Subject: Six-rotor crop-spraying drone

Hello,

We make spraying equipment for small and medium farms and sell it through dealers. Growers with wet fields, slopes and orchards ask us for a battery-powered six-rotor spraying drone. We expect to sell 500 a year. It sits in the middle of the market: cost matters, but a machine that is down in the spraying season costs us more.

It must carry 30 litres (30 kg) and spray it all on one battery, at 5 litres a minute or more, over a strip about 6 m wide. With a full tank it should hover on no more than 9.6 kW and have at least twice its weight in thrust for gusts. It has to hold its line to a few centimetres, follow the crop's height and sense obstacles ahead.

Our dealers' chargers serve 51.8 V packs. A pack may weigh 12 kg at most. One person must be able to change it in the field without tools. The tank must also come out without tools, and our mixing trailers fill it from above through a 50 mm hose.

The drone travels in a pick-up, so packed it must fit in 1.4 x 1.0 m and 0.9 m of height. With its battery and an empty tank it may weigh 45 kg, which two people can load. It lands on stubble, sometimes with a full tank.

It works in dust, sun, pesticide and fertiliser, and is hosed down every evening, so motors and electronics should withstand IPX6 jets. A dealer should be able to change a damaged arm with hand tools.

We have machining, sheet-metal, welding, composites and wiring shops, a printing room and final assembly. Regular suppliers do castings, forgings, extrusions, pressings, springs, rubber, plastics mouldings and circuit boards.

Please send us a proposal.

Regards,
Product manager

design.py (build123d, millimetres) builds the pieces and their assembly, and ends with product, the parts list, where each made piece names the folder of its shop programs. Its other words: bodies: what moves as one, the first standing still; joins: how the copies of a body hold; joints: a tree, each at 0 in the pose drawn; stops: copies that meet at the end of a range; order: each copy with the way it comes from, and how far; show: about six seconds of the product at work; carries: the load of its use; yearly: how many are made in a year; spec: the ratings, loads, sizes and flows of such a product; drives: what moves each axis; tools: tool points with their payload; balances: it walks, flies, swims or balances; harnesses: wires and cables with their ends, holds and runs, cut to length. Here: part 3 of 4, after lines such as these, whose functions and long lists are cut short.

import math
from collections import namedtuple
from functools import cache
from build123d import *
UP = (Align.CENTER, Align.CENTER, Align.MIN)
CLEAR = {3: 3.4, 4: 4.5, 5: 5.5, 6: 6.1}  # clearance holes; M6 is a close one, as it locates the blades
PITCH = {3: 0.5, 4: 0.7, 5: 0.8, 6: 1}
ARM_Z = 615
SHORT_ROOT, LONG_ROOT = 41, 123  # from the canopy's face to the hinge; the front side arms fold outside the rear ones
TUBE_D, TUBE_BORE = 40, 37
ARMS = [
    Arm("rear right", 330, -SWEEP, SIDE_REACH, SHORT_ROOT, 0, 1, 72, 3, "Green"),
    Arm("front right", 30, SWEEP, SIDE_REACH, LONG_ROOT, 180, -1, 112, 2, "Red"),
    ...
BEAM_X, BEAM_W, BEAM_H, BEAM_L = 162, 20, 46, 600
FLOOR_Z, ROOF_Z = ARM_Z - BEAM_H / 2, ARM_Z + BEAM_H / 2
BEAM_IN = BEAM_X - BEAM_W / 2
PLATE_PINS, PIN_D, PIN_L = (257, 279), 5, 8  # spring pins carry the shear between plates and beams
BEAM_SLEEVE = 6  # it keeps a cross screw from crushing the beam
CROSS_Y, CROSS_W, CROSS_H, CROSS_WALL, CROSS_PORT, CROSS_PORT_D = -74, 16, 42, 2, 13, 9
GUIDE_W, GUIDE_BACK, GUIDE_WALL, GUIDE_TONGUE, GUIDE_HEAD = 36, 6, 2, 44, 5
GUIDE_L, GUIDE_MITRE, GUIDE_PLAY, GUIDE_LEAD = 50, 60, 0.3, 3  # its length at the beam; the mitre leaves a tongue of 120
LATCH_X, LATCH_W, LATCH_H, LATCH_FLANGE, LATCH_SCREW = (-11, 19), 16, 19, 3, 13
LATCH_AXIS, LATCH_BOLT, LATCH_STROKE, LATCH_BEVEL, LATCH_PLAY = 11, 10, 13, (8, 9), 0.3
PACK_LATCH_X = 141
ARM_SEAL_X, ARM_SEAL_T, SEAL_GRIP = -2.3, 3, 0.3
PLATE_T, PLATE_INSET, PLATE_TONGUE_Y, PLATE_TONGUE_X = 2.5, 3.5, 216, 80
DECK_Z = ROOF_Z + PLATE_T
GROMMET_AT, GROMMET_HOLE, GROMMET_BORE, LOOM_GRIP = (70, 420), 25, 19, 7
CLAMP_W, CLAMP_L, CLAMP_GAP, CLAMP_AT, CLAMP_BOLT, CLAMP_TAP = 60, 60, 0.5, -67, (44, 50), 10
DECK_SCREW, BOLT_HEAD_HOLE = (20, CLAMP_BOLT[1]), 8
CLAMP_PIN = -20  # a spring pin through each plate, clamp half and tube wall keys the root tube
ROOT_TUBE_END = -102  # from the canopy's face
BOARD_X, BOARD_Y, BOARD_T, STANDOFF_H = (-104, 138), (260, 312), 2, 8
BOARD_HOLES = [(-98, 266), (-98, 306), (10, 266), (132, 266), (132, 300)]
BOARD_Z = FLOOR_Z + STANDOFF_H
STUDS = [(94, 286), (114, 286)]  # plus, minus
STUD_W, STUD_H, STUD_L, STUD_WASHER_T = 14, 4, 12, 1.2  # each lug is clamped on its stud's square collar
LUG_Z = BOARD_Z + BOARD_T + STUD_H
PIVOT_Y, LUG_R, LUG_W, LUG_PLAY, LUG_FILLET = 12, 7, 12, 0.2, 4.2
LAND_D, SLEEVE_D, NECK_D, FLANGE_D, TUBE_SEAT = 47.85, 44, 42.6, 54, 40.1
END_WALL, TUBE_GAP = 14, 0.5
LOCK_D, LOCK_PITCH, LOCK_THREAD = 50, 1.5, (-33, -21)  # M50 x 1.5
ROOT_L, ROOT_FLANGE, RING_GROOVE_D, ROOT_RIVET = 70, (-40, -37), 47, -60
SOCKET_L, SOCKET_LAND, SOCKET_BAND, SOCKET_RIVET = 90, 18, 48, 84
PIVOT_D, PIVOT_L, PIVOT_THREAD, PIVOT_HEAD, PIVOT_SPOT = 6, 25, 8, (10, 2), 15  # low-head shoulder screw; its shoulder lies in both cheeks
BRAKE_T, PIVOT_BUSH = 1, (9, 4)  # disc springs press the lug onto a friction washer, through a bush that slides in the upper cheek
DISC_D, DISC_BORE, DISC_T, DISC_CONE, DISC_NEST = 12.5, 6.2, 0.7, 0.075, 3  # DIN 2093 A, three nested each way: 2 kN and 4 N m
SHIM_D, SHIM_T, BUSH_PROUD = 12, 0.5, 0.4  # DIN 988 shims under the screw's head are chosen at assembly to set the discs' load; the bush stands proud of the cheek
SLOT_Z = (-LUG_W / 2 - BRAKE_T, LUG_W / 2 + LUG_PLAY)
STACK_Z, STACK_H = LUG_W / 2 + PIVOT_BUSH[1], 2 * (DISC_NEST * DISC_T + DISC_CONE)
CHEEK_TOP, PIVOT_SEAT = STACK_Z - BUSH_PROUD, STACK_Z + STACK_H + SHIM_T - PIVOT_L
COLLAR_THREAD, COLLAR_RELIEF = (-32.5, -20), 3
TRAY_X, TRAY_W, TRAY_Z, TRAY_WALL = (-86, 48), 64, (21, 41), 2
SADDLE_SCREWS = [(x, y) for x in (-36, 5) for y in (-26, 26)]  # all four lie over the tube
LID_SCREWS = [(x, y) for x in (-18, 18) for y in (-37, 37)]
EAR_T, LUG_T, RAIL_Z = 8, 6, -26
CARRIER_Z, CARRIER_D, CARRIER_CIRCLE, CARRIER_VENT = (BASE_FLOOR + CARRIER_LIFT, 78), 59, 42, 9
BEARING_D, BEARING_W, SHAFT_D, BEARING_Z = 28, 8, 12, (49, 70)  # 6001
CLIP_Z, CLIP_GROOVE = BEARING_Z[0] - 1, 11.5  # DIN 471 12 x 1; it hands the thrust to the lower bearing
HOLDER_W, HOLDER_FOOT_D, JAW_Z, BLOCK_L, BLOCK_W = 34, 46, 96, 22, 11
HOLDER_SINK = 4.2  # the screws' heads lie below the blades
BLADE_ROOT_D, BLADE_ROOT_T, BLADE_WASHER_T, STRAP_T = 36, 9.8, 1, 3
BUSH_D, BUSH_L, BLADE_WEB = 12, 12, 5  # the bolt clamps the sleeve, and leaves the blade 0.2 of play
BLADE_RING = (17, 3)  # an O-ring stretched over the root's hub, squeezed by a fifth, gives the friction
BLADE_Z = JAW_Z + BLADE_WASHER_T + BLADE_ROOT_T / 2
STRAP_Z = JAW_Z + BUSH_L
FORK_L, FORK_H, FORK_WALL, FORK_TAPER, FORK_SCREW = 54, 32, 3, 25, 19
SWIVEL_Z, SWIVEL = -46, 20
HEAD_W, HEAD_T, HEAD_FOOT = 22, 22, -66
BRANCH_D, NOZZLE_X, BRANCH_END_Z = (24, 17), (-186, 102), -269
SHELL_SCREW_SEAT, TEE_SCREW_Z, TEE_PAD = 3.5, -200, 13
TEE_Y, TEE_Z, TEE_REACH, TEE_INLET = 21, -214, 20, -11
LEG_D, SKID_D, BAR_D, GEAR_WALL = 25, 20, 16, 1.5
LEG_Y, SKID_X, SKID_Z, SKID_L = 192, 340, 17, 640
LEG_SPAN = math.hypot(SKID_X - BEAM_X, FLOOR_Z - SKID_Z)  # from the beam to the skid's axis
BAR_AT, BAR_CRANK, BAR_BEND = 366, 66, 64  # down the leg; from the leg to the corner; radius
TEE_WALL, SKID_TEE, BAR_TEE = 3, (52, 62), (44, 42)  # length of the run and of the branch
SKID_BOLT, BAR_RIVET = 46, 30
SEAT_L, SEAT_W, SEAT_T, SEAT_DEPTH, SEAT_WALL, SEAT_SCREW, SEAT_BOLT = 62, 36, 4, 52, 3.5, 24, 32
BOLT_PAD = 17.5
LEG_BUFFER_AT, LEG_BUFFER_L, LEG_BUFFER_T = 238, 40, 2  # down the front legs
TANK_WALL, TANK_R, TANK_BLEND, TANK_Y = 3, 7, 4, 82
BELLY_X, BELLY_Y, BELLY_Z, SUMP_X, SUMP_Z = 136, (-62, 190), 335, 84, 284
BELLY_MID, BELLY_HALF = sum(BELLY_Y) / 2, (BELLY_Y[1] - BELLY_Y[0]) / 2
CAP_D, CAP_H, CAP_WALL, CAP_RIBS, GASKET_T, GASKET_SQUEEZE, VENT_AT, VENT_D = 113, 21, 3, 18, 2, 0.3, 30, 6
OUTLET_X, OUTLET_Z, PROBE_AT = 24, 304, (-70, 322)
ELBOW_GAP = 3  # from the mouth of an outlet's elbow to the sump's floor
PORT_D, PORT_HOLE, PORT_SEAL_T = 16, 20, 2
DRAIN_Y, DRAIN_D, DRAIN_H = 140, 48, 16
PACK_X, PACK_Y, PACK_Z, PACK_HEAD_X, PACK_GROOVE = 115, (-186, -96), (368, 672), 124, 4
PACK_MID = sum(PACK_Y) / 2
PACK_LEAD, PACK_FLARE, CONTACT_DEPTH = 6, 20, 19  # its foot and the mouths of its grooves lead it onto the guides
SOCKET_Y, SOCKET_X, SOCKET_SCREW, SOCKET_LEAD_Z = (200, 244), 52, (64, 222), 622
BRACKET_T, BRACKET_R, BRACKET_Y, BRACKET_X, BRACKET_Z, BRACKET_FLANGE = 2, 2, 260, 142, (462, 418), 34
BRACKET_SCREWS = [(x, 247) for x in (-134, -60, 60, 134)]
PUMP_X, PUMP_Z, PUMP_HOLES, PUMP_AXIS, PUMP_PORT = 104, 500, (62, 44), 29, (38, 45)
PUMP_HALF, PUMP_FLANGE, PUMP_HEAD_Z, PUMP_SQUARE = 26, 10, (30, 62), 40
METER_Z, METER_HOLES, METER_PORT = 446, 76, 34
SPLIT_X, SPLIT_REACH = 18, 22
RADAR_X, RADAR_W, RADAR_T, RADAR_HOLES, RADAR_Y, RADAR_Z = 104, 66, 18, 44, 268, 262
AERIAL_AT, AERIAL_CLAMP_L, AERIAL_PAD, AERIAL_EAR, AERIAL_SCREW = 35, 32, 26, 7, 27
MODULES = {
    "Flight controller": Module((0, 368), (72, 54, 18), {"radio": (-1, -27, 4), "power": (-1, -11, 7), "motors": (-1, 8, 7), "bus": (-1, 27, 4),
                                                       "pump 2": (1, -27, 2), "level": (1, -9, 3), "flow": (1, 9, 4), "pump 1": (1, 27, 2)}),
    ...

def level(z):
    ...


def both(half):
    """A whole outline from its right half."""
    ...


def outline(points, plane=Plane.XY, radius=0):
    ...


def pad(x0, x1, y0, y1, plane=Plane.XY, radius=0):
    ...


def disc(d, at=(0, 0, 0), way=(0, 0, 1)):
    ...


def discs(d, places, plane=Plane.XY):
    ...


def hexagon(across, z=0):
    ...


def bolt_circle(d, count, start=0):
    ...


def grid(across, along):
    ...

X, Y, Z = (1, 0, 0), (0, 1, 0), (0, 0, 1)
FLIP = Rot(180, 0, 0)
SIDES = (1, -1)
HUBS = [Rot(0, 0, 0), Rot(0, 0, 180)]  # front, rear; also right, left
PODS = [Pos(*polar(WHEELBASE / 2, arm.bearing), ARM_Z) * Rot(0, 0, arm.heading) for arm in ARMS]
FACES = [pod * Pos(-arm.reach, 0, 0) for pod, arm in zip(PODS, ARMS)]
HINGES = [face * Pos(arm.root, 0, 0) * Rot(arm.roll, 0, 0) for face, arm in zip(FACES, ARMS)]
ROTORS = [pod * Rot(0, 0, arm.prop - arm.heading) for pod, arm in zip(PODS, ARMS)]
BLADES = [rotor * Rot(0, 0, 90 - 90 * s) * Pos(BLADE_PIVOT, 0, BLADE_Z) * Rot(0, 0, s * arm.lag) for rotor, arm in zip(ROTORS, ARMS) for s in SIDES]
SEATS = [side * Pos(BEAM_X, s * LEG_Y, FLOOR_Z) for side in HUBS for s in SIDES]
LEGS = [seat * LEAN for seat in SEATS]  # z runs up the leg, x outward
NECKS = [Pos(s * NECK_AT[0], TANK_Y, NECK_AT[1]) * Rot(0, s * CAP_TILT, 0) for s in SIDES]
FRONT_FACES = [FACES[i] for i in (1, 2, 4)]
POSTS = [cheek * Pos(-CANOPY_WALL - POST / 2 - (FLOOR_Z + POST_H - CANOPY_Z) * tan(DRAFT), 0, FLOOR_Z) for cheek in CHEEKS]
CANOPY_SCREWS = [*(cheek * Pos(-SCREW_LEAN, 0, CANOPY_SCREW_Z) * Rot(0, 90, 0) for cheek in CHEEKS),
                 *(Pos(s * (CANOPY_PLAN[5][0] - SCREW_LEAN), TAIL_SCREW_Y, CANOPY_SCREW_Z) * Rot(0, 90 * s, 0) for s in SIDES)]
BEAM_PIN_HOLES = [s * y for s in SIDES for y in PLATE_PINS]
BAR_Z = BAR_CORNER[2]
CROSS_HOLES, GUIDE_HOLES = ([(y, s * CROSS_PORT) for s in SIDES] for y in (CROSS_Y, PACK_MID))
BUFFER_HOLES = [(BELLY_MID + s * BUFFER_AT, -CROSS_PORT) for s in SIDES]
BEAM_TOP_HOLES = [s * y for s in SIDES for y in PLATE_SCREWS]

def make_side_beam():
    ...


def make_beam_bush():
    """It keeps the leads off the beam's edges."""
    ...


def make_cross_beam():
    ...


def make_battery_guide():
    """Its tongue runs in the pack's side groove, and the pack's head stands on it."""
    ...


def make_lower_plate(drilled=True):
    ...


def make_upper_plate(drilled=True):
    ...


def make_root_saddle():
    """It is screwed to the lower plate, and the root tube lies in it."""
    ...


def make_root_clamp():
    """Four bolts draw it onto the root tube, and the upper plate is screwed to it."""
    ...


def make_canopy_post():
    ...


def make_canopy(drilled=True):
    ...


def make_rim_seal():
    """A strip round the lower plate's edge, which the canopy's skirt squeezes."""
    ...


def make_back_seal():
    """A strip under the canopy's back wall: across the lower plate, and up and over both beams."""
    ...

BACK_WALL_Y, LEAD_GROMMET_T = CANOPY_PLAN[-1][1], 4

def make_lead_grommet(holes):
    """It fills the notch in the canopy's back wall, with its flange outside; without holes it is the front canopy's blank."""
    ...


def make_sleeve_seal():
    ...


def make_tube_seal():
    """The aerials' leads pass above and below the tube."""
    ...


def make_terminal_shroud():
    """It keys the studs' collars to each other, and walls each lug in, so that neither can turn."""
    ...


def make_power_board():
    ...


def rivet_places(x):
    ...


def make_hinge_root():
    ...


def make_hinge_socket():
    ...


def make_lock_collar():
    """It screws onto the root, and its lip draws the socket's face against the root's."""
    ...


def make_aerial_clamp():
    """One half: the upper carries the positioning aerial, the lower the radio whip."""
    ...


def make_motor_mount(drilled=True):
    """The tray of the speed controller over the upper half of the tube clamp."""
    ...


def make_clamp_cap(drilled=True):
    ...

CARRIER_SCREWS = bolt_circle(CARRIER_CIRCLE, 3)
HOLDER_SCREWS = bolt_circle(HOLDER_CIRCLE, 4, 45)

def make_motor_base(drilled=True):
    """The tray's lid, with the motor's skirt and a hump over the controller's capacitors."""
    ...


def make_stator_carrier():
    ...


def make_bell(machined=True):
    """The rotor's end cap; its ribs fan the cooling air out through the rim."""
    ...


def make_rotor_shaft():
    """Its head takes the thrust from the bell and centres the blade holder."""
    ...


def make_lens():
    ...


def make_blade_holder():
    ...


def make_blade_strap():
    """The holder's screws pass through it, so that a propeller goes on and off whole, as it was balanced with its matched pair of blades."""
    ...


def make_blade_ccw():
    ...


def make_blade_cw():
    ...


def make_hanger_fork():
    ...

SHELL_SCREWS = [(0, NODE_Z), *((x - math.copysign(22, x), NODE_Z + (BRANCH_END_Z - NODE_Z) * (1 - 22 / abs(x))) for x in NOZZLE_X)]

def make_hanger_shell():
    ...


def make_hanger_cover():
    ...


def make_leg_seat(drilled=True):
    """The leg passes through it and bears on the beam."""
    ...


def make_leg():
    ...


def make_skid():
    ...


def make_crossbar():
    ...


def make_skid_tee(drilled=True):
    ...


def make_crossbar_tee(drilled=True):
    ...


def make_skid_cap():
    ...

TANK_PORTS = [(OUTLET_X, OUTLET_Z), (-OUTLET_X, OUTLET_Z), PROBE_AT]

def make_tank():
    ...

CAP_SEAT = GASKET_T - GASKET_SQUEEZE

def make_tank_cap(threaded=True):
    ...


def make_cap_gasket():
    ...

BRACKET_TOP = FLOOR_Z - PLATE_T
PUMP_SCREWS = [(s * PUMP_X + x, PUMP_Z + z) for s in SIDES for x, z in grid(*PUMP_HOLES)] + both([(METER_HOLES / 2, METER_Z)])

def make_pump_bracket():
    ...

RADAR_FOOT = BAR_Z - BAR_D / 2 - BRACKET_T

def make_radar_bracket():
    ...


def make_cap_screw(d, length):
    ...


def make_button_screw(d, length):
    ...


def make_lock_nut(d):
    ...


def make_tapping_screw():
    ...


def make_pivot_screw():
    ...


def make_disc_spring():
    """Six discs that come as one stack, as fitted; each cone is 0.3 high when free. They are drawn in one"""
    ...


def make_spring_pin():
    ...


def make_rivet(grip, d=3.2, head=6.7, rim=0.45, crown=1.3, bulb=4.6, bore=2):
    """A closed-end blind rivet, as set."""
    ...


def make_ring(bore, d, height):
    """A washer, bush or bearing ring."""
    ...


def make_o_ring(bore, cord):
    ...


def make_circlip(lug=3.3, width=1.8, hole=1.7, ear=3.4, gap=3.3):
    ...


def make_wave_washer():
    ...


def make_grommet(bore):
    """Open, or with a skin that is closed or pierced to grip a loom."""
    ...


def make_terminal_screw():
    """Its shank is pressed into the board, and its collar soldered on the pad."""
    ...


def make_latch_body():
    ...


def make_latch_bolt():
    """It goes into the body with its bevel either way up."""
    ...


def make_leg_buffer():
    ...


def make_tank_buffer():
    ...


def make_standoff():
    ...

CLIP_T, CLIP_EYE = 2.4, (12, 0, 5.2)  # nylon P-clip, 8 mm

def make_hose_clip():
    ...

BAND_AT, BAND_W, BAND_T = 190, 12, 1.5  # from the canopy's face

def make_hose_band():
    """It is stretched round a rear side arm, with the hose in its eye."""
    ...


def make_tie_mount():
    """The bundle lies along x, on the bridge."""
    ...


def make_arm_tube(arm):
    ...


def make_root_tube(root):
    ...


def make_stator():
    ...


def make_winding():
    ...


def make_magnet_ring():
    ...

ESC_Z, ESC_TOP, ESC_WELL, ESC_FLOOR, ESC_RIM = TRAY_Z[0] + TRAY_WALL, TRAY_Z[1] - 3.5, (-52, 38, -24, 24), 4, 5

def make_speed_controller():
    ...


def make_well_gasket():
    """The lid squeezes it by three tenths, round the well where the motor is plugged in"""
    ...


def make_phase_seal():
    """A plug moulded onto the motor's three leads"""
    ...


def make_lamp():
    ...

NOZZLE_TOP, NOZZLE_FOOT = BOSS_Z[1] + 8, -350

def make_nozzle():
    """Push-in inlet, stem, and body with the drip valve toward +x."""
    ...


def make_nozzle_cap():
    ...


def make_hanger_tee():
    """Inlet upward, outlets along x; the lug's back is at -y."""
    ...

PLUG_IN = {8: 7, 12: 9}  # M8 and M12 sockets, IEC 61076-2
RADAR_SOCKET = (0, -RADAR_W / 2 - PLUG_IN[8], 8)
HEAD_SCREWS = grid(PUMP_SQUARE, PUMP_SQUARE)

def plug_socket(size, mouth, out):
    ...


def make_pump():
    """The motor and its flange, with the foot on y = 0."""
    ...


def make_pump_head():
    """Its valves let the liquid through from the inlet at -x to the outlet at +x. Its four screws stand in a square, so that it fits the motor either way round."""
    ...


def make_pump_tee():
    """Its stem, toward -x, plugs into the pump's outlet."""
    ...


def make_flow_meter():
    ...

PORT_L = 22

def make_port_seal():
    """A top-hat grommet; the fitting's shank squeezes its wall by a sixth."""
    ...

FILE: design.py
def make_tank_fitting(bore):
    """A push-through bulkhead fitting: an outlet with its strainer, or, without a bore, the level probe with its M8 socket."""
    with BuildPart() as fitting:
        revolve(outline([(bore / 2, -34), (6, -34), (7, -11), (PORT_D / 2 + 0.5, -6.3), (PORT_D / 2, -6), (PORT_D / 2, PORT_SEAL_T), (12, PORT_SEAL_T), (12, 4), (8, 4), (8, PORT_L), (bore / 2, PORT_L)], Plane.XZ), Axis.Z)
        extrude(hexagon(19, 4), 6)
        extrude(disc(bore or 8, (0, 0, PORT_L)), -PORT_L if bore else -PLUG_IN[8], mode=Mode.SUBTRACT)
    return fitting.part


def make_outlet_elbow():
    """It sits on the outlet's inner end, with its mouth toward +y, which is down; it is soft, and straightens to pass the port."""
    with BuildPart() as elbow:
        extrude(disc(15.6, (0, 0, -26)), -22.5)
        extrude(disc(14, (0, 0, -40), Y), OUTLET_Z - SUMP_Z - TANK_WALL - ELBOW_GAP)
        revolve(outline([(0, -46.5), (5, -46.5), (5, -34), (6, -34), (6.35, -26), (0, -26)], Plane.XZ), Axis.Z, mode=Mode.SUBTRACT)
        extrude(disc(9, (0, 0, -40), Y), 20, mode=Mode.SUBTRACT)
    return elbow.part


def make_drain_plug():
    with BuildPart() as plug:
        revolve(outline([(0, -11), (7, -11), (PORT_D / 2 + 0.5, -6.3), (PORT_D / 2, -6), (PORT_D / 2, PORT_SEAL_T), (DRAIN_D / 2, PORT_SEAL_T), (DRAIN_D / 2, DRAIN_H - 2), (DRAIN_D / 2 - 2, DRAIN_H), (0, DRAIN_H)], Plane.XZ), Axis.Z)
        extrude(discs(3, bolt_circle(DRAIN_D, 16), level(PORT_SEAL_T + 3)), DRAIN_H - PORT_SEAL_T - 5)  # grip ribs of its cap
    return plug.part


def make_vent():
    with BuildPart() as vent:
        revolve(outline([(0, -6), (VENT_D / 2 - 1, -6), (VENT_D / 2 + 0.35, -CAP_WALL - 0.3), (VENT_D / 2, -CAP_WALL - 0.1), (VENT_D / 2, 0), (5, 0), (5, 2), (3.5, 7), (0, 7)], Plane.XZ), Axis.Z)
        extrude(disc(4, (0, 0, 4), Y), 22)
        extrude(disc(2, (0, 0, 4), Y), 22, mode=Mode.SUBTRACT)
        extrude(disc(2.5, (0, 0, 5)), -11, mode=Mode.SUBTRACT)
    return vent.part


PACK_HALF = (PACK_Y[1] - PACK_Y[0]) / 2
CONTACTS = both([(x, SOCKET_SCREW[1]) for x in (12, 28)])


def make_battery():
    groove, floor = GUIDE_TONGUE / 2 + GUIDE_PLAY, PACK_X - PACK_GROOVE
    with BuildPart() as pack:
        extrude(pad(-PACK_X, PACK_X, -PACK_HALF, PACK_HALF, level(PACK_Z[0]), 8), ROOF_Z - PACK_Z[0])
        chamfer(pack.edges().group_by(Axis.Z)[0], 3)
        for s in SIDES:
            extrude(pad(s * floor, s * BEAM_IN, -groove, groove), ROOF_Z, mode=Mode.SUBTRACT)
            loft([pad(s * (floor - by), s * BEAM_IN, -groove - by, groove + by, level(PACK_Z[0] + z)) for by, z in ((PACK_LEAD, 0), (0, PACK_FLARE))], mode=Mode.SUBTRACT)
            extrude(pad(18 - PACK_X, PACK_X - 18, PACK_Z[0] + 20, ROOF_Z - 30, Plane.XZ.offset(s * PACK_HALF), 8), -s * 1.5, mode=Mode.SUBTRACT)
    return pack.part


def make_battery_head():
    """With the management board; its nose plugs down onto the socket's blades, and a latch catches in each end."""
    nose, contact, ledge = -SOCKET_Y[1] - PACK_MID, -SOCKET_SCREW[1] - PACK_MID, ROOF_Z + LATCH_AXIS - LATCH_BOLT / 2 - LATCH_PLAY
    with BuildPart() as head:
        extrude(pad(-PACK_HEAD_X, PACK_HEAD_X, -PACK_HALF, PACK_HALF, level(ROOF_Z), 8), PACK_Z[1] - ROOF_Z)
        extrude(outline(both([(72, 0), (72, nose + 30), (40, nose)]), level(DECK_Z), 30), PACK_Z[1] - DECK_Z)
        chamfer(head.edges().group_by(Axis.Z)[-1], 3)
        for x, y in grid(2 * PACK_HEAD_X - 28, 2 * PACK_HALF - 22):  # corner guards
            extrude(pad(x - 12, x + 12, y - 9, y + 9, level(PACK_Z[1] - 4), 4), 7)
        extrude(discs(6, both([(28, nose + 10), (60, nose + 38), (62, PACK_HALF - 10), (PACK_HEAD_X - 12, 0)]), level(PACK_Z[1])), -2, mode=Mode.SUBTRACT)  # screw wells of the lid
        for x, _ in CONTACTS:
            extrude(pad(x - 4, x + 4, contact - 10, contact + 10, level(DECK_Z)), CONTACT_DEPTH, mode=Mode.SUBTRACT)
        for s in SIDES:
            end = Plane.YZ.offset(s * PACK_HEAD_X)
            extrude(pad(-28, 28, ROOF_Z + 8, PACK_Z[1] - 9, end, 3), -s * 3, mode=Mode.SUBTRACT)
            extrude(pad(-LATCH_W / 2, LATCH_W / 2, ledge, ledge + LATCH_BOLT + 2, end), -s * 9, mode=Mode.SUBTRACT)
    return head.part


def make_pack_contact():
    """A sprung fork; it follows its blade by 1 mm either way, so that the guides alone locate the pack"""
    inner = [(2.4, CONTACT_DEPTH - 0.6), (2.4, 13), (0.8, 5), (2.4, 1)]
    with BuildPart() as fork:
        extrude(outline(both([*inner, *((x + 0.6, z) for x, z in inner[:0:-1]), (3, CONTACT_DEPTH)]), Plane.XZ), 7, both=True)
    return fork.part


def make_battery_handle():
    with BuildPart() as handle:
        with BuildSketch(Plane.XZ):
            with BuildLine():
                ThreePointArc((-88, 0), (0, 28), (88, 0))
                Line((88, 0), (68, 0))
                ThreePointArc((68, 0), (0, 20), (-68, 0))
                Line((-68, 0), (-88, 0))
            make_face()
        extrude(amount=10, both=True)
        extrude(pad(-92, 92, -12, 12, radius=4), 1.5)
        extrude(pad(-78, 78, -38, -20, radius=4), 1.5)  # charge gauge
        extrude(pad(-30, 30, 18, 40, radius=4), 1.5)  # power key
        extrude(pad(-6, 6, -22, 20), 1)
        extrude(discs(7, [(x, -29) for x in range(-60, 61, 24)] + both([(14, 29)])), 2.2)  # its lamps and buttons
    return handle.part


def make_battery_socket():
    with BuildPart() as socket:
        extrude(pad(-SOCKET_X, SOCKET_X, *SOCKET_Y, level(FLOOR_Z), 5), DECK_Z - FLOOR_Z - 0.3)
        extrude(pad(-SOCKET_SCREW[0] - 8, SOCKET_SCREW[0] + 8, SOCKET_SCREW[1] - 10, SOCKET_SCREW[1] + 10, level(FLOOR_Z), 5), 8)
        extrude(discs(4, both([SOCKET_SCREW]), level(FLOOR_Z)), 8, mode=Mode.SUBTRACT)
    return socket.part


def make_socket_blade():
    with BuildPart() as blade:
        Box(2, 16, 15, align=UP)
        chamfer(blade.edges().group_by(Axis.Z)[-1], 0.6)
    return blade.part


def make_radar():
    with BuildPart() as radar:
        extrude(pad(-RADAR_W / 2, RADAR_W / 2, -RADAR_W / 2, RADAR_W / 2, radius=6), RADAR_T)
        chamfer(radar.edges().group_by(Axis.Z)[-1], 3)
        add(plug_socket(8, RADAR_SOCKET, (0, -1, 0)))
        extrude(discs(4, both([(RADAR_HOLES / 2, 0)])), 9, mode=Mode.SUBTRACT)
    return radar.part


def make_position_aerial():
    with BuildPart() as aerial:
        revolve(outline([(0, -5), (2, -5), (2, 0), (10, 0), (10, 10), (13, 12), (12, 52), (10, 54), (0, 54)], Plane.XZ), Axis.Z)
    return aerial.part

def make_whip():
    with BuildPart() as whip:
        revolve(outline([(0, -5), (2, -5), (2, 0), (6, 0), (6, 14), (4, 18), (3, 90), (2, 92), (0, 92)], Plane.XZ), Axis.Z)
    return whip.part


JACK_L = 5


def make_module(name):
    """A cased module with its JST GH sockets and SMA jacks."""
    _, (w, d, h), sockets, jacks = MODULES[name]
    with BuildPart() as module:
        extrude(pad(-w / 2, w / 2, -d / 2, d / 2, radius=3), h)
        chamfer(module.edges().group_by(Axis.Z)[-1], 1.2)
        for side, x, pins in sockets.values():
            half = (1.25 * pins + 1.5) / 2
            extrude(pad(x - half, x + half, h / 2 - 2.25, h / 2 + 2.25, Plane.XZ.offset(-side * d / 2)), side * 3.2, mode=Mode.SUBTRACT)
        for x in jacks:
            extrude(disc(6.35, (x, d / 2, h / 2), Y), JACK_L)
    return module.part


# Places of the copies

ALONG_X, ALONG_Y, AGAINST_Y = Rot(0, 90, 0), Rot(-90, 0, 0), Rot(90, 0, 0)  # each turns z that way
ARM_LENGTHS = [arm.reach - arm.root for arm in ARMS]
SIDE_PODS = PODS[:4]
INBOARD = [1 if arm.roll == 0 else -1 for arm in ARMS[:4]]  # the hanger's side that faces the tank
CLAMP_BOLTS = [face * Pos(CLAMP_AT + x, y, 0) for face in FACES for x, y in grid(*CLAMP_BOLT)]
BEAM_SCREWS, BEAM_PINS = ([(s * BEAM_X, y) for s in SIDES for y in row] for row in (BEAM_TOP_HOLES, BEAM_PIN_HOLES))
AERIALS = [face * Pos(AERIAL_AT, 0, 0) for face in FRONT_FACES[:2]]
HOSE_BANDS = [FACES[i] * Pos(BAND_AT, 0, 0) for i in (0, 3)]
SKID_TEES = [leg * Location(Plane((0, 0, -LEG_SPAN), x_dir=(0, -1, 0), z_dir=(-1, 0, 0))) for leg in LEGS]
SKIDS = [place * Pos(LEG_Y, 0, 0) for place in SKID_TEES[::2]]
SKID_CAPS = [skid * Pos(s * SKID_L / 2, 0, 0) * Rot(0, 90 * s, 0) for skid in SKIDS for s in SIDES]
BAR_TEES = [leg * Location(Plane((0, 0, -BAR_AT), x_dir=(0, 0, -1), z_dir=Y)) for leg in LEGS]
GEAR_RIVETS = [*(place * Pos(0, 0, SKID_D / 2 + TEE_WALL) for place in SKID_TEES),
               *(place * Pos(0, y, d / 2 + TEE_WALL) for place in BAR_TEES for y, d in ((0, LEG_D), (BAR_RIVET, BAR_D)))]
HOSE_CLIPS = [leg * Pos(BOLT_PAD, 0, -SEAT_BOLT) * ALONG_X for leg in LEGS]
LEG_BOLTS = [*(clip * Pos(0, 0, CLIP_T) for clip in HOSE_CLIPS), *(leg * Pos(BOLT_PAD, 0, SKID_BOLT - LEG_SPAN) * ALONG_X for leg in LEGS)]
LEG_NUTS = [leg * Pos(-BOLT_PAD, 0, z) * Rot(0, -90, 0) for z in (-SEAT_BOLT, SKID_BOLT - LEG_SPAN) for leg in LEGS]
ARM_RIVETS = [hinge * place for hinge in HINGES for x in (ROOT_RIVET, SOCKET_RIVET) for place in rivet_places(x)]
NOZZLES = [pod * Pos(x, 0, 0) * Rot(0, 0, 180 * (x < 0)) for pod in SIDE_PODS for x in NOZZLE_X]
HANGER_TEES = [pod * Rot(0, 0, 90 - 90 * s) * Pos(0, TEE_Y, TEE_Z) for pod, s in zip(SIDE_PODS, INBOARD)]
PUMPS = [Pos(s * PUMP_X, BRACKET_Y, PUMP_Z) for s in SIDES]
PUMP_HEADS = [pump * Pos(0, PUMP_AXIS, 0) * side for pump, side in zip(PUMPS, HUBS)]  # the left one is turned, so that both inlets face the flow meter
PUMP_TEES = [head * Pos(PUMP_PORT[0] + SPLIT_X, 0, PUMP_PORT[1]) for head in PUMP_HEADS]
METER = Pos(0, BRACKET_Y, METER_Z)
PORTS = [*(Pos(x, BELLY_Y[1], z) * ALONG_Y for x, z in TANK_PORTS), Pos(0, DRAIN_Y, SUMP_Z) * FLIP]
RADARS = [Pos(RADAR_X, LEG_Y, RADAR_FOOT) * FLIP, Pos(RADAR_X, RADAR_Y, RADAR_Z) * ALONG_Y]
GROMMETS = [Pos(x, y, z) for z in (FLOOR_Z, DECK_Z) for x, y in both([GROMMET_AT])]
ARM_TIES = [face * Pos(ROOT_TUBE_END - 20, 0, -BEAM_H / 2) for face in FACES]
SUPPLY_TIE = Pos(126, -333, FLOOR_Z)
PUMP_TIES = [pump * Pos(0, PUMP_AXIS + PUMP_HALF, 41) * ALONG_Y * Rot(0, 0, 90) for pump in PUMPS]
TIES = [*ARM_TIES, *PUMP_TIES, SUPPLY_TIE]
HANDED = {hand: [k for k in range(12) if ARMS[k // 2].hand == hand] for hand in SIDES}
LAMPS = {colour: [i for i, arm in enumerate(ARMS) if arm.lamp == colour] for colour in ("Green", "Red")}
CROSS_SCREWS = [[Pos(s * (BEAM_IN + BEAM_W), y, ARM_Z + z) * Rot(0, 90 * s, 0) for s in SIDES for y, z in holes] for holes in (CROSS_HOLES, GUIDE_HOLES, BUFFER_HOLES)]
BEAM_ENDS = [Pos(s * BEAM_X, 0, ARM_Z) * hub * Pos(0, -BEAM_L / 2, 0) * AGAINST_Y for s in SIDES for hub in HUBS]  # rear, front
LEAD_GROMMET = Pos(0, BACK_WALL_Y, FLOOR_Z) * AGAINST_Y
ARM_SEAL = Location(Plane.YZ.offset(ARM_SEAL_X))
LATCHES = [*(Pos(0, BELLY_MID, FLOOR_Z) * side * Pos(BEAM_X, 0, 0) * FLIP for side in HUBS), *(Pos(0, PACK_MID, ROOF_Z) * side * Pos(PACK_LATCH_X, 0, 0) for side in HUBS)]
LATCH_BOLTS = [latch * Pos(0, 0, LATCH_AXIS) * turn for latch, turn in zip(LATCHES, [FLIP] * 2 + [Location()] * 2)]
LATCH_SCREWS = [latch * Pos(0, s * LATCH_SCREW, LATCH_FLANGE) for latch in LATCHES for s in SIDES]


def copies(piece, places, own=Location()):
    return [place * own * piece for place in places]


def each(frames, points, z, turn=Location()):
    return [frame * Pos(x, y, z) * turn for frame in frames for x, y in points]


if __name__ == "__main__":
    assembly = Compound(children=[
        *copies(make_side_beam(), [Pos(s * BEAM_X, 0, ARM_Z) for s in SIDES]),  # Side beam
        Pos(0, CROSS_Y, ARM_Z) * make_cross_beam(),  # Cross beam-1
        *copies(make_battery_guide(), [Pos(s * BEAM_IN, PACK_MID, ARM_Z) * Rot(0, 0, 90 + 90 * s) for s in SIDES]),  # Battery guide
        *copies(make_button_screw(4, 30), CROSS_SCREWS[0]),  # Cross screw
        *copies(make_button_screw(4, 25), CROSS_SCREWS[1]),  # Guide screw
        *copies(make_button_screw(4, 25), CROSS_SCREWS[2]),  # Buffer screw
        *copies(make_ring(4.2, BEAM_SLEEVE, BEAM_W), sum(CROSS_SCREWS, []), FLIP),  # Beam sleeve
        *copies(make_tank_buffer(), CROSS_SCREWS[2], FLIP * Pos(0, 0, BEAM_W)),  # Tank buffer
        *copies(make_beam_bush(), BEAM_ENDS),  # Beam bush
        *copies(make_latch_body(), LATCHES),  # Latch body
        *copies(make_latch_bolt(), LATCH_BOLTS),  # Latch bolt
        *copies(make_button_screw(4, 10), LATCH_SCREWS),  # Latch screw
        *copies(make_lower_plate(), HUBS, Pos(0, 0, BRACKET_TOP)),  # Lower plate
        *copies(make_upper_plate(), HUBS, Pos(0, 0, ROOF_Z)),  # Upper plate
        *copies(make_button_screw(4, 8), each(HUBS[:1], BEAM_SCREWS, BRACKET_TOP, FLIP) + each(HUBS[:1], BEAM_SCREWS, DECK_Z)),  # Plate screw
        *copies(make_root_saddle(), FACES, Pos(CLAMP_AT, 0, 0) * FLIP),  # Root saddle
        *copies(make_root_clamp(), FACES, Pos(CLAMP_AT, 0, 0)),  # Root clamp
        *copies(make_cap_screw(4, 30), CLAMP_BOLTS, Pos(0, 0, BEAM_H / 2)),  # Root bolt
        *copies(make_button_screw(4, 10), each([face * Pos(CLAMP_AT, 0, 0) for face in FACES], grid(*DECK_SCREW), DECK_Z - ARM_Z)),  # Deck screw
        *copies(make_button_screw(4, 10), CLAMP_BOLTS, Pos(0, 0, ARM_Z - DECK_Z) * FLIP),  # Saddle screw
        *copies(make_spring_pin(), each(HUBS[:1], BEAM_PINS, BRACKET_TOP, FLIP) + each(HUBS[:1], BEAM_PINS, DECK_Z)),  # Plate pin
        *copies(make_spring_pin(), [face * turn for turn in (FLIP, Location()) for face in FACES], Pos(CLAMP_AT + CLAMP_PIN, 0, TUBE_BORE / 2 - 0.5 + PIN_L) * Rot(0, 0, 90)),  # Root pin
        *copies(make_canopy_post(), [hub * post for hub in HUBS for post in POSTS]),  # Canopy post
        *copies(make_button_screw(4, 10), [hub * post for hub in HUBS for post in POSTS], Pos(0, 0, -PLATE_T) * FLIP),  # Post screw
        *copies(make_canopy(), HUBS),  # Canopy
        *copies(make_button_screw(3, 6), [hub * screw for hub in HUBS for screw in CANOPY_SCREWS]),  # Canopy screw
        *copies(make_rim_seal(), HUBS, Pos(0, 0, BRACKET_TOP)),  # Rim seal
        *copies(make_back_seal(), HUBS),  # Back seal
        LEAD_GROMMET * make_lead_grommet(False),  # Notch blank-1
        HUBS[1] * LEAD_GROMMET * make_lead_grommet(True),  # Lead grommet-1
        *copies(make_sleeve_seal(), [FACES[i] for i in (0, 3, 4, 5)], ARM_SEAL),  # Sleeve seal
        *copies(make_tube_seal(), FACES[1:3], ARM_SEAL),  # Tube seal
        *copies(make_grommet(LOOM_GRIP), GROMMETS[:2]),  # Floor grommet
        *copies(make_grommet(GROMMET_BORE), GROMMETS[2:]),  # Grommet
        *copies(make_grommet(0), [HUBS[1] * place for place in GROMMETS[:2]]),  # Blind grommet
        *copies(make_power_board(), HUBS, Pos(0, 0, BOARD_Z)),  # Power board
        *copies(make_standoff(), each(HUBS, BOARD_HOLES, FLOOR_Z)),  # Standoff
        *copies(make_button_screw(3, 6), each(HUBS, BOARD_HOLES, BRACKET_TOP, FLIP) + each(HUBS, BOARD_HOLES, BOARD_Z + BOARD_T)),  # Board screw
        *copies(make_terminal_screw(), each(HUBS, STUDS, BOARD_Z + BOARD_T)),  # Terminal screw
        *copies(make_terminal_shroud(), HUBS, Pos(0, 0, BOARD_Z + BOARD_T)),  # Terminal shroud
        *copies(make_ring(5.3, 11, STUD_WASHER_T), each(HUBS, STUDS, LUG_Z)),  # Terminal washer
        *copies(make_lock_nut(5), each(HUBS, STUDS, LUG_Z + STUD_WASHER_T)),  # Terminal nut
        Pos(*MODULES["Flight controller"].at, DECK_Z) * make_module("Flight controller"),  # Flight controller-1
        Pos(*MODULES["CAN hub"].at, DECK_Z) * make_module("CAN hub"),  # CAN hub-1
        Pos(*MODULES["Receiver"].at, DECK_Z) * make_module("Receiver"),  # Receiver-1
        Pos(*MODULES["Power module"].at, DECK_Z) * make_module("Power module"),  # Power module-1
        Pos(*MODULES["Position module"].at, DECK_Z) * make_module("Position module"),  # Position module-1
        HUBS[1] * make_battery_socket(),  # Battery socket-1
        *copies(make_socket_blade(), each(HUBS[1:], CONTACTS, DECK_Z - 0.3)),  # Socket contact
        *copies(make_button_screw(4, 10), each(HUBS[1:], both([SOCKET_SCREW]), BRACKET_TOP, FLIP)),  # Socket screw
        Pos(0, PACK_MID, 0) * make_battery(),  # Battery-1
        Pos(0, PACK_MID, 0) * make_battery_head(),  # Battery head-1
        Pos(0, PACK_MID, PACK_Z[1]) * make_battery_handle(),  # Battery handle-1
        *copies(make_pack_contact(), each(HUBS[1:], CONTACTS, DECK_Z)),  # Pack contact
        Location() * make_tank(),  # Tank-1
        *copies(make_tank_cap(), NECKS),  # Tank cap
        *copies(make_cap_gasket(), NECKS, Pos(0, 0, -GASKET_SQUEEZE)),  # Cap gasket
        *copies(make_vent(), NECKS, Pos(0, VENT_AT, CAP_SEAT + CAP_WALL)),  # Vent valve
        *copies(make_port_seal(), PORTS),  # Port seal
        *copies(make_tank_fitting(7), PORTS[:2]),  # Tank outlet
        *copies(make_outlet_elbow(), PORTS[:2]),  # Outlet elbow
        PORTS[2] * make_tank_fitting(0),  # Level probe-1
        PORTS[3] * make_drain_plug(),  # Drain plug-1
        Pos(0, BRACKET_Y, BRACKET_TOP) * make_pump_bracket(),  # Pump bracket-1
        *copies(make_button_screw(4, 12), each(HUBS[:1], BRACKET_SCREWS, FLOOR_Z)),  # Bracket screw
        *copies(make_lock_nut(4), each(HUBS[:1], BRACKET_SCREWS, BRACKET_TOP - BRACKET_T, FLIP)),  # Bracket nut
        *copies(make_pump(), PUMPS),  # Pump
        *copies(make_pump_head(), PUMP_HEADS),  # Pump head
        *copies(make_cap_screw(3, 40), each(PUMP_HEADS, HEAD_SCREWS, PUMP_HEAD_Z[1])),  # Pump head screw
        *copies(make_pump_tee(), PUMP_TEES),  # Pump tee
        *copies(make_tie_mount(), TIES),  # Tie mount
        METER * make_flow_meter(),  # Flow meter-1
        *copies(make_button_screw(4, 8), [Pos(x, BRACKET_Y - BRACKET_T, z) * AGAINST_Y for x, z in PUMP_SCREWS]),  # Pump screw
        *copies(make_leg_seat(), LEGS),  # Leg seat
        *copies(make_button_screw(4, 10), each(SEATS, [(0, SEAT_SCREW), (0, -SEAT_SCREW)], -SEAT_T, FLIP)),  # Seat screw
        *copies(make_leg(), LEGS),  # Leg
        *copies(make_leg_buffer(), LEGS[::3], Pos(0, 0, -LEG_BUFFER_AT)),  # Leg buffer
        *copies(make_skid_tee(), SKID_TEES),  # Skid tee
        *copies(make_skid(), SKIDS),  # Skid
        *copies(make_skid_cap(), SKID_CAPS),  # Skid cap
        *copies(make_crossbar_tee(), BAR_TEES),  # Crossbar tee
        *copies(make_crossbar(), HUBS, Pos(0, LEG_Y, BAR_Z)),  # Crossbar
        *copies(make_rivet(TEE_WALL + GEAR_WALL + 0.2), GEAR_RIVETS),  # Gear rivet
        *copies(make_button_screw(4, 45), LEG_BOLTS),  # Leg bolt
        *copies(make_lock_nut(4), LEG_NUTS),  # Leg nut
        *copies(make_hose_clip(), HOSE_CLIPS),  # Hose clip
        Pos(RADAR_X, RADAR_Y, RADAR_FOOT) * make_radar_bracket(),  # Radar bracket-1
        RADARS[0] * make_radar(),  # Terrain radar-1
        RADARS[1] * make_radar(),  # Forward radar-1
        *copies(make_button_screw(4, 25), each(RADARS[:1], both([(RADAR_HOLES / 2, 0)]), -BRACKET_T - BAR_D, FLIP)),  # Radar bolt
        *copies(make_button_screw(4, 8), each(RADARS[1:], both([(RADAR_HOLES / 2, 0)]), -BRACKET_T, FLIP)),  # Radar screw
        *copies(make_root_tube(SHORT_ROOT), [HINGES[i] for i in (0, 3, 4, 5)]),  # Short root tube
        *copies(make_root_tube(LONG_ROOT), HINGES[1:3]),  # Long root tube
        *copies(make_hinge_root(), HINGES),  # Hinge root
        *copies(make_o_ring(RING_GROOVE_D, 2), HINGES, Pos((ROOT_FLANGE[1] + LOCK_THREAD[0]) / 2 + 0.5, 0, 0) * ALONG_X),  # Collar seal
        *copies(make_pivot_screw(), HINGES, Pos(0, PIVOT_Y, PIVOT_SEAT)),  # Pivot screw
        *copies(make_ring(DISC_BORE, 2 * LUG_R, BRAKE_T), HINGES, Pos(0, PIVOT_Y, SLOT_Z[0])),  # Friction washer
        *copies(make_ring(PIVOT_D + 0.02, *PIVOT_BUSH), HINGES, Pos(0, PIVOT_Y, LUG_W / 2)),  # Pivot bush
        *copies(make_disc_spring(), HINGES, Pos(0, PIVOT_Y, STACK_Z + STACK_H / 2)),  # Disc spring
        *copies(make_ring(PIVOT_D + 0.06, SHIM_D, SHIM_T), HINGES, Pos(0, PIVOT_Y, STACK_Z + STACK_H)),  # Pivot shim
        *copies(make_hinge_socket(), HINGES),  # Hinge socket
        *copies(make_lock_collar(), HINGES),  # Lock collar
        *copies(make_rivet((SLEEVE_D - TUBE_BORE) / 2 + 0.1), ARM_RIVETS),  # Arm rivet
        *copies(make_arm_tube(ARMS[0]), [HINGES[0], HINGES[3]]),  # Rear arm tube
        *copies(make_arm_tube(ARMS[1]), HINGES[1:3]),  # Front arm tube
        *copies(make_arm_tube(ARMS[4]), HINGES[4:]),  # End arm tube
        *copies(make_hose_band(), HOSE_BANDS),  # Hose band
        *copies(make_aerial_clamp(), [place * turn for turn in (Location(), FLIP) for place in AERIALS]),  # Aerial clamp
        *copies(make_cap_screw(4, 14), [place * turn * Pos(0, AERIAL_SCREW, AERIAL_EAR) for turn in (Location(), FLIP) for place in AERIALS]),  # Aerial screw
        *copies(make_position_aerial(), AERIALS, Pos(0, 0, AERIAL_PAD)),  # Position aerial
        *copies(make_whip(), AERIALS, FLIP * Pos(0, 0, AERIAL_PAD)),  # Whip aerial
        *copies(make_motor_mount(), PODS),  # Motor mount
        *copies(make_clamp_cap(), PODS),  # Clamp cap
        *copies(make_cap_screw(4, 20), each(PODS, SADDLE_SCREWS, -EAR_T, FLIP)),  # Clamp screw
        *copies(make_lens(), [PODS[i] for i in LAMPS["Green"]]),  # Green lens
        *copies(make_lens(), [PODS[i] for i in LAMPS["Red"]]),  # Red lens
        *copies(make_lamp(), PODS),  # Lamp module
        *copies(make_speed_controller(), PODS),  # Speed controller
        *copies(make_well_gasket(), PODS, Pos(0, 0, ESC_TOP)),  # Well gasket
        *copies(make_motor_base(), PODS),  # Motor base
        *copies(make_cap_screw(4, 14), each(PODS, LID_SCREWS, TRAY_Z[1] - LUG_T, FLIP)),  # Base screw
        *copies(make_stator_carrier(), PODS),  # Stator carrier
        *copies(make_button_screw(4, 16), each(PODS, CARRIER_SCREWS, TRAY_Z[1], FLIP)),  # Carrier screw
        *copies(make_stator(), PODS),  # Stator
        *copies(make_winding(), PODS),  # Stator winding
        *copies(make_phase_seal(), PODS),  # Phase seal
        *copies(make_ring(17.3, BEARING_D, BEARING_W), [pod * Pos(0, 0, z) for pod in PODS for z in BEARING_Z]),  # Bearing outer ring
        *copies(make_ring(SHAFT_D, 17.1, BEARING_W), [pod * Pos(0, 0, z) for pod in PODS for z in BEARING_Z]),  # Bearing inner ring
        *copies(make_magnet_ring(), ROTORS),  # Magnet ring
        *copies(make_bell(), ROTORS),  # Bell
        *copies(make_rotor_shaft(), ROTORS),  # Rotor shaft
        *copies(make_wave_washer(), ROTORS, Pos(0, 0, CARRIER_Z[1])),  # Wave washer
        *copies(make_circlip(), ROTORS, Pos(0, 0, CLIP_Z)),  # Circlip
        *copies(make_blade_holder(), ROTORS),  # Blade holder
        *copies(make_cap_screw(4, 12), each(ROTORS, HOLDER_SCREWS, JAW_Z - HOLDER_SINK)),  # Holder screw
        *copies(make_blade_ccw(), [BLADES[k] for k in HANDED[1]]),  # Blade CCW
        *copies(make_blade_cw(), [BLADES[k] for k in HANDED[-1]]),  # Blade CW
        *copies(make_ring(CLEAR[6], BUSH_D, BUSH_L), BLADES, Pos(0, 0, JAW_Z - BLADE_Z)),  # Blade sleeve
        *copies(make_ring(BUSH_D + 0.2, HOLDER_W, BLADE_WASHER_T), [blade * Pos(0, 0, z - BLADE_Z) for z in (JAW_Z, STRAP_Z - BLADE_WASHER_T) for blade in BLADES]),  # Blade washer
        *copies(make_o_ring(*BLADE_RING), BLADES, Pos(0, 0, (BLADE_WEB / 2 + STRAP_Z - BLADE_WASHER_T - BLADE_Z) / 2)),  # Friction ring
        *copies(make_blade_strap(), ROTORS, Pos(0, 0, STRAP_Z)),  # Blade strap
        *copies(make_button_screw(6, 22), BLADES, Pos(0, 0, STRAP_Z + STRAP_T - BLADE_Z)),  # Blade bolt
        *copies(make_hanger_fork(), SIDE_PODS),  # Hanger fork
        *copies(make_button_screw(4, 8), each(SIDE_PODS, both([(FORK_SCREW, 0)]), RAIL_Z - FORK_WALL, FLIP)),  # Fork screw
        *copies(make_cap_screw(4, 35), SIDE_PODS, Pos(0, HEAD_T / 2 + FORK_WALL, SWIVEL_Z) * ALONG_Y),  # Swivel bolt
        *copies(make_lock_nut(4), SIDE_PODS, Pos(0, -HEAD_T / 2 - FORK_WALL, SWIVEL_Z) * AGAINST_Y),  # Swivel nut
        *copies(make_hanger_shell(), SIDE_PODS),  # Hanger shell
        *copies(make_hanger_cover(), SIDE_PODS),  # Hanger cover
        *copies(make_tapping_screw(), [pod * Pos(x, SHELL_SCREW_SEAT, z) * ALONG_Y for pod in SIDE_PODS for x, z in SHELL_SCREWS]),  # Shell screw
        *copies(make_hanger_tee(), HANGER_TEES),  # Hanger tee
        *copies(make_tapping_screw(), HANGER_TEES, Pos(0, TEE_PAD - TEE_Y + 3, TEE_SCREW_Z - TEE_Z) * ALONG_Y),  # Tee screw
        *copies(make_nozzle(), NOZZLES),  # Nozzle body
        *copies(make_nozzle_cap(), NOZZLES, Pos(0, 0, NOZZLE_FOOT)),  # Nozzle cap
    ])


# Pieces

ALU, HARD_ALU, DIE_CAST, NYLON = "aluminium 6061-T6", "aluminium 7075-T6", "aluminium A380", "PA6-GF30"
ANODISED, COATED, BLACK = "#1b1c1f anodised", "black paint", "black plastic"


def made(folder, material, finish, *threads):
    return {"folder": folder, "material": material, "finish": finish, **({"threads": threads} if threads else {})}


def bought(name, material, finish, grams, *threads, **more):
    return {"bought": name, "material": material, "finish": finish, "grams": grams, **({"threads": threads} if threads else {}), **more}


def thread(d, start, end, male=False, pitch=None):
    return {"male": male, "d": d, "pitch": pitch or PITCH[d], "from": list(start), "to": list(end)}


def carbon_tube(length):
    return bought(f"roll-wrapped carbon fibre tube 40 x 37, {length:.0f} long", "carbon fibre", "#26282c plastic", round(0.28 * length))


MOTOR = "frameless outrunner motor 9620, 100 KV, 14S, 36 slots, 42 poles, 5.5 N m"
PACK = "lithium battery pack 14S 51.8 V 28 Ah with BMS protection, fuse and thermistor"
SOCKET = "anti-spark blade connector, 60 V 300 A, with leads"
NOZZLE = "spray nozzle with drip valve, bayonet cap and 110-02 fan tip, for 6 mm hose"
OUTLET = "barbed push-through tank outlet with strainer and soft pick-up elbow, 16 mm shank, and self-sealing push-in coupling for 10 mm hose"
PUMP = "brushless diaphragm pump 44-61 V 60 W, 5 L/min, 3.5 bar, IP67, with reversible valve block and round connector"
LATCH = "spring latch with flange and pull knob, 10 mm square bolt with reversible bevel, stroke 13, spring 8 to 20 N, with rest position"
# Every screw in a tapped hole, the pivot screws too, has a thread-locking patch; they are listed plain
FASTENERS = {
    "ISO7380 M3x6": ["Board screw", "Canopy screw"], "ISO7380 M4x8": ["Plate screw", "Pump screw", "Radar screw", "Fork screw"],
    "ISO7380 M4x10": ["Post screw", "Socket screw", "Seat screw", "Saddle screw", "Deck screw", "Latch screw"], "ISO7380 M4x12": ["Bracket screw"], "ISO7380 M4x16": ["Carrier screw"],
    "ISO7380 M4x25": ["Guide screw", "Buffer screw", "Radar bolt"], "ISO7380 M4x30": ["Cross screw"], "ISO7380 M4x45": ["Leg bolt"], "ISO7380 M6x22": ["Blade bolt"],
    "ISO4762 M4x14": ["Aerial screw", "Base screw"], "ISO4762 M4x12": ["Holder screw"], "ISO4762 M4x20": ["Clamp screw"], "ISO4762 M4x30": ["Root bolt"], "ISO4762 M4x35": ["Swivel bolt"],
    "ISO4762 M3x40": ["Pump head screw"], "ISO10511 M4": ["Bracket nut", "Leg nut", "Swivel nut"], "ISO7040 M5": ["Terminal nut"], "TAPPING 2.9x9.5": ["Shell screw", "Tee screw"],
}
PIECES = {  # the tapped holes of bought plastic units are brass inserts
    "Side beam": made("side_beam", "aluminium 6063-T6", ANODISED),
    "Cross beam": made("cross_beam", "aluminium 6063-T6", ANODISED),
    "Battery guide": made("battery_guide", "aluminium 6063-T6", ANODISED),
    "Lower plate": made("lower_plate", ALU, ANODISED),
    "Upper plate": made("upper_plate", ALU, ANODISED),
    "Root saddle": made("root_saddle", ALU, ANODISED),
    "Root clamp": made("root_clamp", ALU, ANODISED),
    "Canopy post": made("canopy_post", ALU, ANODISED),
    "Canopy": made("canopy", "ASA", "#ff8c0a plastic"),
    "Power board": made("power_board", "FR4", "green"),
    "Terminal shroud": made("terminal_shroud", f"{NYLON} V0", BLACK),
    **{name: made(name.lower().replace(" ", "_"), "rubber EPDM", "black rubber") for name in ("Beam bush", "Lead grommet", "Notch blank", "Sleeve seal", "Tube seal")},
    "Tank": made("tank", "HDPE", "#eceded plastic"),
    "Tank cap": made("tank_cap", "PP", "#26282e plastic"),
    "Cap gasket": made("cap_gasket", "rubber EPDM", "black rubber"),
    "Pump bracket": made("pump_bracket", "aluminium 5052-H32", ANODISED),
    "Radar bracket": made("radar_bracket", "aluminium 5052-H32", ANODISED),
    "Leg seat": made("leg_seat", NYLON, BLACK),
    "Leg": made("leg", ALU, ANODISED),
    "Skid tee": made("skid_tee", NYLON, BLACK),
    "Skid": made("skid", ALU, ANODISED),
    "Skid cap": made("skid_cap", "rubber EPDM", "black rubber"),
    "Crossbar tee": made("crossbar_tee", NYLON, BLACK),
    "Crossbar": made("crossbar", ALU, ANODISED),

    "Hinge root": made("hinge_root", HARD_ALU, ANODISED, thread(LOCK_D, (LOCK_THREAD[1], 0, 0), (LOCK_THREAD[0], 0, 0), True, LOCK_PITCH)),
    "Hinge socket": made("hinge_socket", HARD_ALU, ANODISED),
    "Lock collar": made("lock_collar", ALU, ANODISED, thread(LOCK_D, (COLLAR_THREAD[0], 0, 0), (COLLAR_THREAD[1], 0, 0), pitch=LOCK_PITCH)),
    "Aerial clamp": made("aerial_clamp", ALU, ANODISED),
    "Motor mount": made("motor_mount", DIE_CAST, COATED),
    "Clamp cap": made("clamp_cap", DIE_CAST, COATED),
    "Motor base": made("motor_base", DIE_CAST, COATED),
    "Well gasket": made("well_gasket", "foam", "black rubber"),
    "Stator carrier": made("stator_carrier", ALU, ANODISED),
    "Bell": made("bell", DIE_CAST, COATED),
    "Rotor shaft": made("rotor_shaft", "stainless steel 303", "stainless steel"),
    "Green lens": made("lens", "PC", "#35f06a plastic"),
    "Red lens": made("lens", "PC", "#ff4530 plastic"),
    "Blade holder": made("blade_holder", HARD_ALU, ANODISED),
    "Blade strap": made("blade_strap", HARD_ALU, ANODISED),
    "Blade CCW": made("blade_ccw", NYLON, "#494d56 plastic"),
    "Blade CW": made("blade_cw", NYLON, "#494d56 plastic"),
    "Hanger fork": made("hanger_fork", ALU, ANODISED),
    "Hanger shell": made("hanger_shell", NYLON, BLACK),
    "Hanger cover": made("hanger_cover", NYLON, BLACK),
    **{name: {"bought": size, "material": "stainless steel A2"} for size, users in FASTENERS.items() for name in users},
    "Terminal screw": bought("solder-in stud terminal M5 x 12 with 14 mm square collar, tinned, 160 A", "brass", "brass", 8.6, thread(5, (0, 0, STUD_H), (0, 0, STUD_H + STUD_L), True)),
    "Terminal washer": bought("conical spring washer DIN 6796 M5, 5.3 x 11 x 1.2, as pressed flat", "spring steel", "zinc steel", 0.7),
    "Latch body": bought(LATCH, "zinc", COATED, 48),
    "Latch bolt": bought(LATCH, "steel", "blackened steel", 24),
    "Tank buffer": bought("conical rubber stop buffer 20 x 15.5 with M4 tapped hole, 70 Shore A", "rubber EPDM", "black rubber", 7, thread(4, (0, 0, 0), (0, 0, 6.5))),
    "Rim seal": bought("self-adhesive closed-cell EPDM sponge strip 2.5 x 2, 900 long", "foam", "black rubber", 0.8),
    "Back seal": bought("self-adhesive closed-cell EPDM sponge strip 4 x 2, 455 long", "foam", "black rubber", 0.6),
    "Bearing outer ring": {"bought": "BEARING 6001"},
    "Bearing inner ring": {"bought": "BEARING 6001"},
    "Collar seal": {"bought": "ORING 47x2"},
    "Friction ring": {"bought": "ORING 17x3"},
    "Short root tube": carbon_tube(SHORT_ROOT - ROOT_TUBE_END - END_WALL),
    "Long root tube": carbon_tube(LONG_ROOT - ROOT_TUBE_END - END_WALL),
    "Rear arm tube": carbon_tube(ARM_LENGTHS[0]),
    "Front arm tube": carbon_tube(ARM_LENGTHS[1]),
    "End arm tube": carbon_tube(ARM_LENGTHS[4]),
    "Pivot screw": bought("low-head shoulder screw 6 x 25, M5 x 8, head 10 x 2, 12.9, zinc flake coated", "alloy steel 12.9", "zinc steel", 8, thread(5, (0, 0, -1.6), (0, 0, -PIVOT_THREAD), True)),
    "Friction washer": bought("friction washer 6.2 x 14 x 1, cotton phenolic", "phenolic laminate", "#5a4632 plastic", 0.2),
    "Pivot bush": bought("plain bronze bush 6 x 9 x 4", "phosphor bronze", "bronze", 1.2),
    "Disc spring": bought("ready-made stack of six disc springs DIN 2093 A 12.5 x 6.2 x 0.7, three each way, 4.8 high when free, 2 kN", "stainless spring steel", "stainless steel", 3),
    "Pivot shim": bought("shim ring 6 x 12 x 0.5, stainless, DIN 988; 0.1 to 1 thick as needed", "stainless steel 304", "stainless steel", 0.3),
    **{name: bought("slotted spring pin ISO 8752 5 x 8, heavy duty, stainless", "stainless steel 420", "stainless steel", 0.7) for name in ("Plate pin", "Root pin")},
    "Leg buffer": bought("self-adhesive rubber pad 40 x 28 x 2", "rubber EPDM", "black rubber", 2.6),
    "Arm rivet": bought("closed-end blind rivet 3.2 x 9.5, ISO 15973", "aluminium AlMg5", "aluminium", 0.4, set=True),
    "Gear rivet": bought("closed-end blind rivet 3.2 x 9.5, ISO 15973, black", "aluminium AlMg5", ANODISED, 0.4, set=True),
    "Circlip": bought("shaft circlip DIN 471 12 x 1, groove 11.5 x 1.1", "stainless spring steel", "stainless steel", 0.5, flexible=True),
    "Wave washer": bought("wave spring washer 12 x 18 x 0.2, 1.5 high when free, for 12 mm shaft, 25 N", "stainless spring steel", "bright steel", 0.2, flexible=True),
    "Blade sleeve": bought("spacer sleeve 12 x 6.1 x 12, stainless", "stainless steel 304", "stainless steel", 8),
    "Beam sleeve": bought("spacer sleeve 6 x 4.2 x 20, stainless", "stainless steel 304", "stainless steel", 2.3),
    "Blade washer": bought("nylon friction washer 12.2 x 34 x 1", "PA6", BLACK, 0.9),
    "Standoff": bought("hexagon standoff M3 x 8, female-female, 5.5 across flats, stainless", "stainless steel 303", "stainless steel", 1.3, thread(3, (0, 0, 0), (0, 0, 4)), thread(3, (0, 0, 8), (0, 0, 4))),
    "Grommet": bought("rubber grommet for a 25 mm hole, 25 x 19, 2.5 mm panel", "rubber", "black rubber", 3, flexible=True),
    "Floor grommet": bought("membrane grommet IP67 for a 25 mm hole, 2.5 mm panel, cables 5 to 9 mm", "rubber", "black rubber", 3.2, flexible=True),
    "Blind grommet": bought("closed rubber grommet for a 25 mm hole, 2.5 mm panel", "rubber", "black rubber", 3.3, flexible=True),
    "Hose clip": bought("nylon P-clip 8 mm, 10 wide, M4, natural", "PA6", "white plastic", 0.8, flexible=True),
    "Hose band": bought("wrap-round hose holder for a 40 mm tube and an 8 mm hose, 12 wide", "rubber EPDM", "black rubber", 3.3),
    "Tie mount": bought("self-adhesive cable tie mount 13 x 13", "PA6", BLACK, 0.4),
    "Stator": bought(MOTOR, "electrical steel", "dark grey paint", 415),
    "Stator winding": bought(MOTOR, "copper", "copper", 190),
    "Phase seal": bought(MOTOR, "silicone", "black rubber", 2),
    "Magnet ring": bought(MOTOR, "steel", COATED, 175),
    "Speed controller": bought("potted FOC speed controller 14S, 40 A, 120 A peak, with bullet sockets and lamp output", "epoxy", BLACK, 170),
    "Lamp module": bought("LED lamp module 5 V 1 W, 35 mm", "aluminium", "white plastic", 6),
    "Nozzle body": bought(NOZZLE, "acetal", BLACK, 38),
    "Nozzle cap": bought(NOZZLE, "acetal", "#f0c818 plastic", 8),
    "Hanger tee": bought("push-in reducing tee 8-6-6 with mounting lug", "acetal", "#1c2a6e plastic", 10),
    "Pump tee": bought("push-in stem tee 8 mm", "acetal", "#1c2a6e plastic", 11),
    "Pump": bought(PUMP, "PA6", BLACK, 278, *(thread(4, (x, 0, z), (x, 7, z)) for x, z in grid(*PUMP_HOLES)),
                   *(thread(3, (x, PUMP_AXIS + y, PUMP_HEAD_Z[0]), (x, PUMP_AXIS + y, PUMP_HEAD_Z[0] - PUMP_FLANGE)) for x, y in HEAD_SCREWS)),
    "Pump head": bought(PUMP, "PA6", BLACK, 100),
    "Flow meter": bought("two-channel flow meter 5 V, 0.5 to 6 L/min", "PA6", BLACK, 110, *(thread(4, (x, 0, z), (x, 7, z)) for x, z in both([(METER_HOLES / 2, 0)]))),
    "Port seal": bought("top-hat sealing grommet for a 20 mm hole and a 16 mm fitting", "rubber EPDM", "black rubber", 1.6),
    "Tank outlet": bought(OUTLET, "PP", "#b8b4a8 plastic", 12),
    "Outlet elbow": bought(OUTLET, "rubber EPDM", "black rubber", 3, flexible=True),
    "Level probe": bought("barbed push-through level probe 5 V, 16 mm shank, M8 socket", "PP", "#b8b4a8 plastic", 14),
    "Drain plug": bought("barbed push-through drain with screw cap, 16 mm shank", "PP", BLACK, 16),
    "Vent valve": bought("push-in tank vent valve, 6 mm hole", "PP", "white plastic", 1),
    "Battery": bought(PACK, "PC", "#7c7f7e plastic", 9450),
    "Battery head": bought(PACK, "PC", "#c4c7cd plastic", 600),
    "Battery handle": bought(PACK, "PC", "#2c3038 plastic", 50),
    "Pack contact": bought(PACK, "beryllium copper", "copper", 3, flexible=True),
    "Battery socket": bought(SOCKET, "PA6-GF30 V0", BLACK, 190, *(thread(4, (x, y, FLOOR_Z), (x, y, FLOOR_Z + 8)) for x, y in both([SOCKET_SCREW]))),
    "Socket contact": bought(SOCKET, "copper", "copper", 4),
    "Terrain radar": bought("terrain-following radar 24 GHz, CAN, 12 V 2 W", "PC", BLACK, 85, *(thread(4, (x, 0, 0), (x, 0, 9)) for x, _ in both([(RADAR_HOLES / 2, 0)]))),
    "Forward radar": bought("obstacle radar 24 GHz, CAN, 12 V 2 W", "PC", "#77797b plastic", 85, *(thread(4, (x, 0, 0), (x, 0, 9)) for x, _ in both([(RADAR_HOLES / 2, 0)]))),
    "Position aerial": bought("helical RTK aerial with M4 stud and lead", "PC", BLACK, 25, thread(4, (0, 0, 0), (0, 0, -5), True)),
    "Whip aerial": bought("2.4 GHz whip aerial with M4 stud and lead", "PC", BLACK, 10, thread(4, (0, 0, 0), (0, 0, -5), True)),
    "Flight controller": bought("agricultural flight controller with IMU, barometer and compass, 12 V 5 W", "aluminium", "#4a525c paint", 90),
    "CAN hub": bought("CAN hub 12 V with a 0.5 A resettable fuse on each port", "ABS", BLACK, 30),
    "Receiver": bought("2.4 GHz radio receiver with telemetry, 5 V", "ABS", BLACK, 30),
    "Power module": bought("power module 60 V to 12 V 3 A with voltage sensing", "aluminium", COATED, 45),
    "Position module": bought("two-aerial RTK positioning module, CAN, 12 V", "aluminium", COATED, 55),
}


# Bodies, joins and joints; arm i is number i + 1 in the copies' names


def names(piece, count=1, group=0):
    """The copies of a piece in one of its groups of equal size."""
    return [f"{piece}-{group * count + k + 1}" for k in range(count)]


def one(piece, i=0):
    return f"{piece}-{i + 1}"


ARM_TUBES = ["Rear arm tube-1", "Front arm tube-1", "Front arm tube-2", "Rear arm tube-2", "End arm tube-1", "End arm tube-2"]
ROOT_TUBES = ["Short root tube-1", "Long root tube-1", "Long root tube-2", "Short root tube-2", "Short root tube-3", "Short root tube-4"]
ARM_SEALS = [name.replace("Short root tube", "Sleeve seal").replace("Long root tube", "Tube seal") for name in ROOT_TUBES]
LENSES = [one(f"{arm.lamp} lens", LAMPS[arm.lamp].index(i)) for i, arm in enumerate(ARMS)]
BLADE_NAMES = [one("Blade CCW" if ARMS[k // 2].hand > 0 else "Blade CW", HANDED[ARMS[k // 2].hand].index(k)) for k in range(12)]
ARM_HUBS = [int(arm.bearing > 180) for arm in ARMS]
BODIES, JOINS, JOINTS, STOPS, DRIVES = {"frame": ["Side beam-1"]}, [], [], [], []


def joint(name, kind, on, at, axis, **more):
    JOINTS.append({"name": name, "type": kind, "on": on, "moves": name, "at": at, "axis": list(axis), **more})
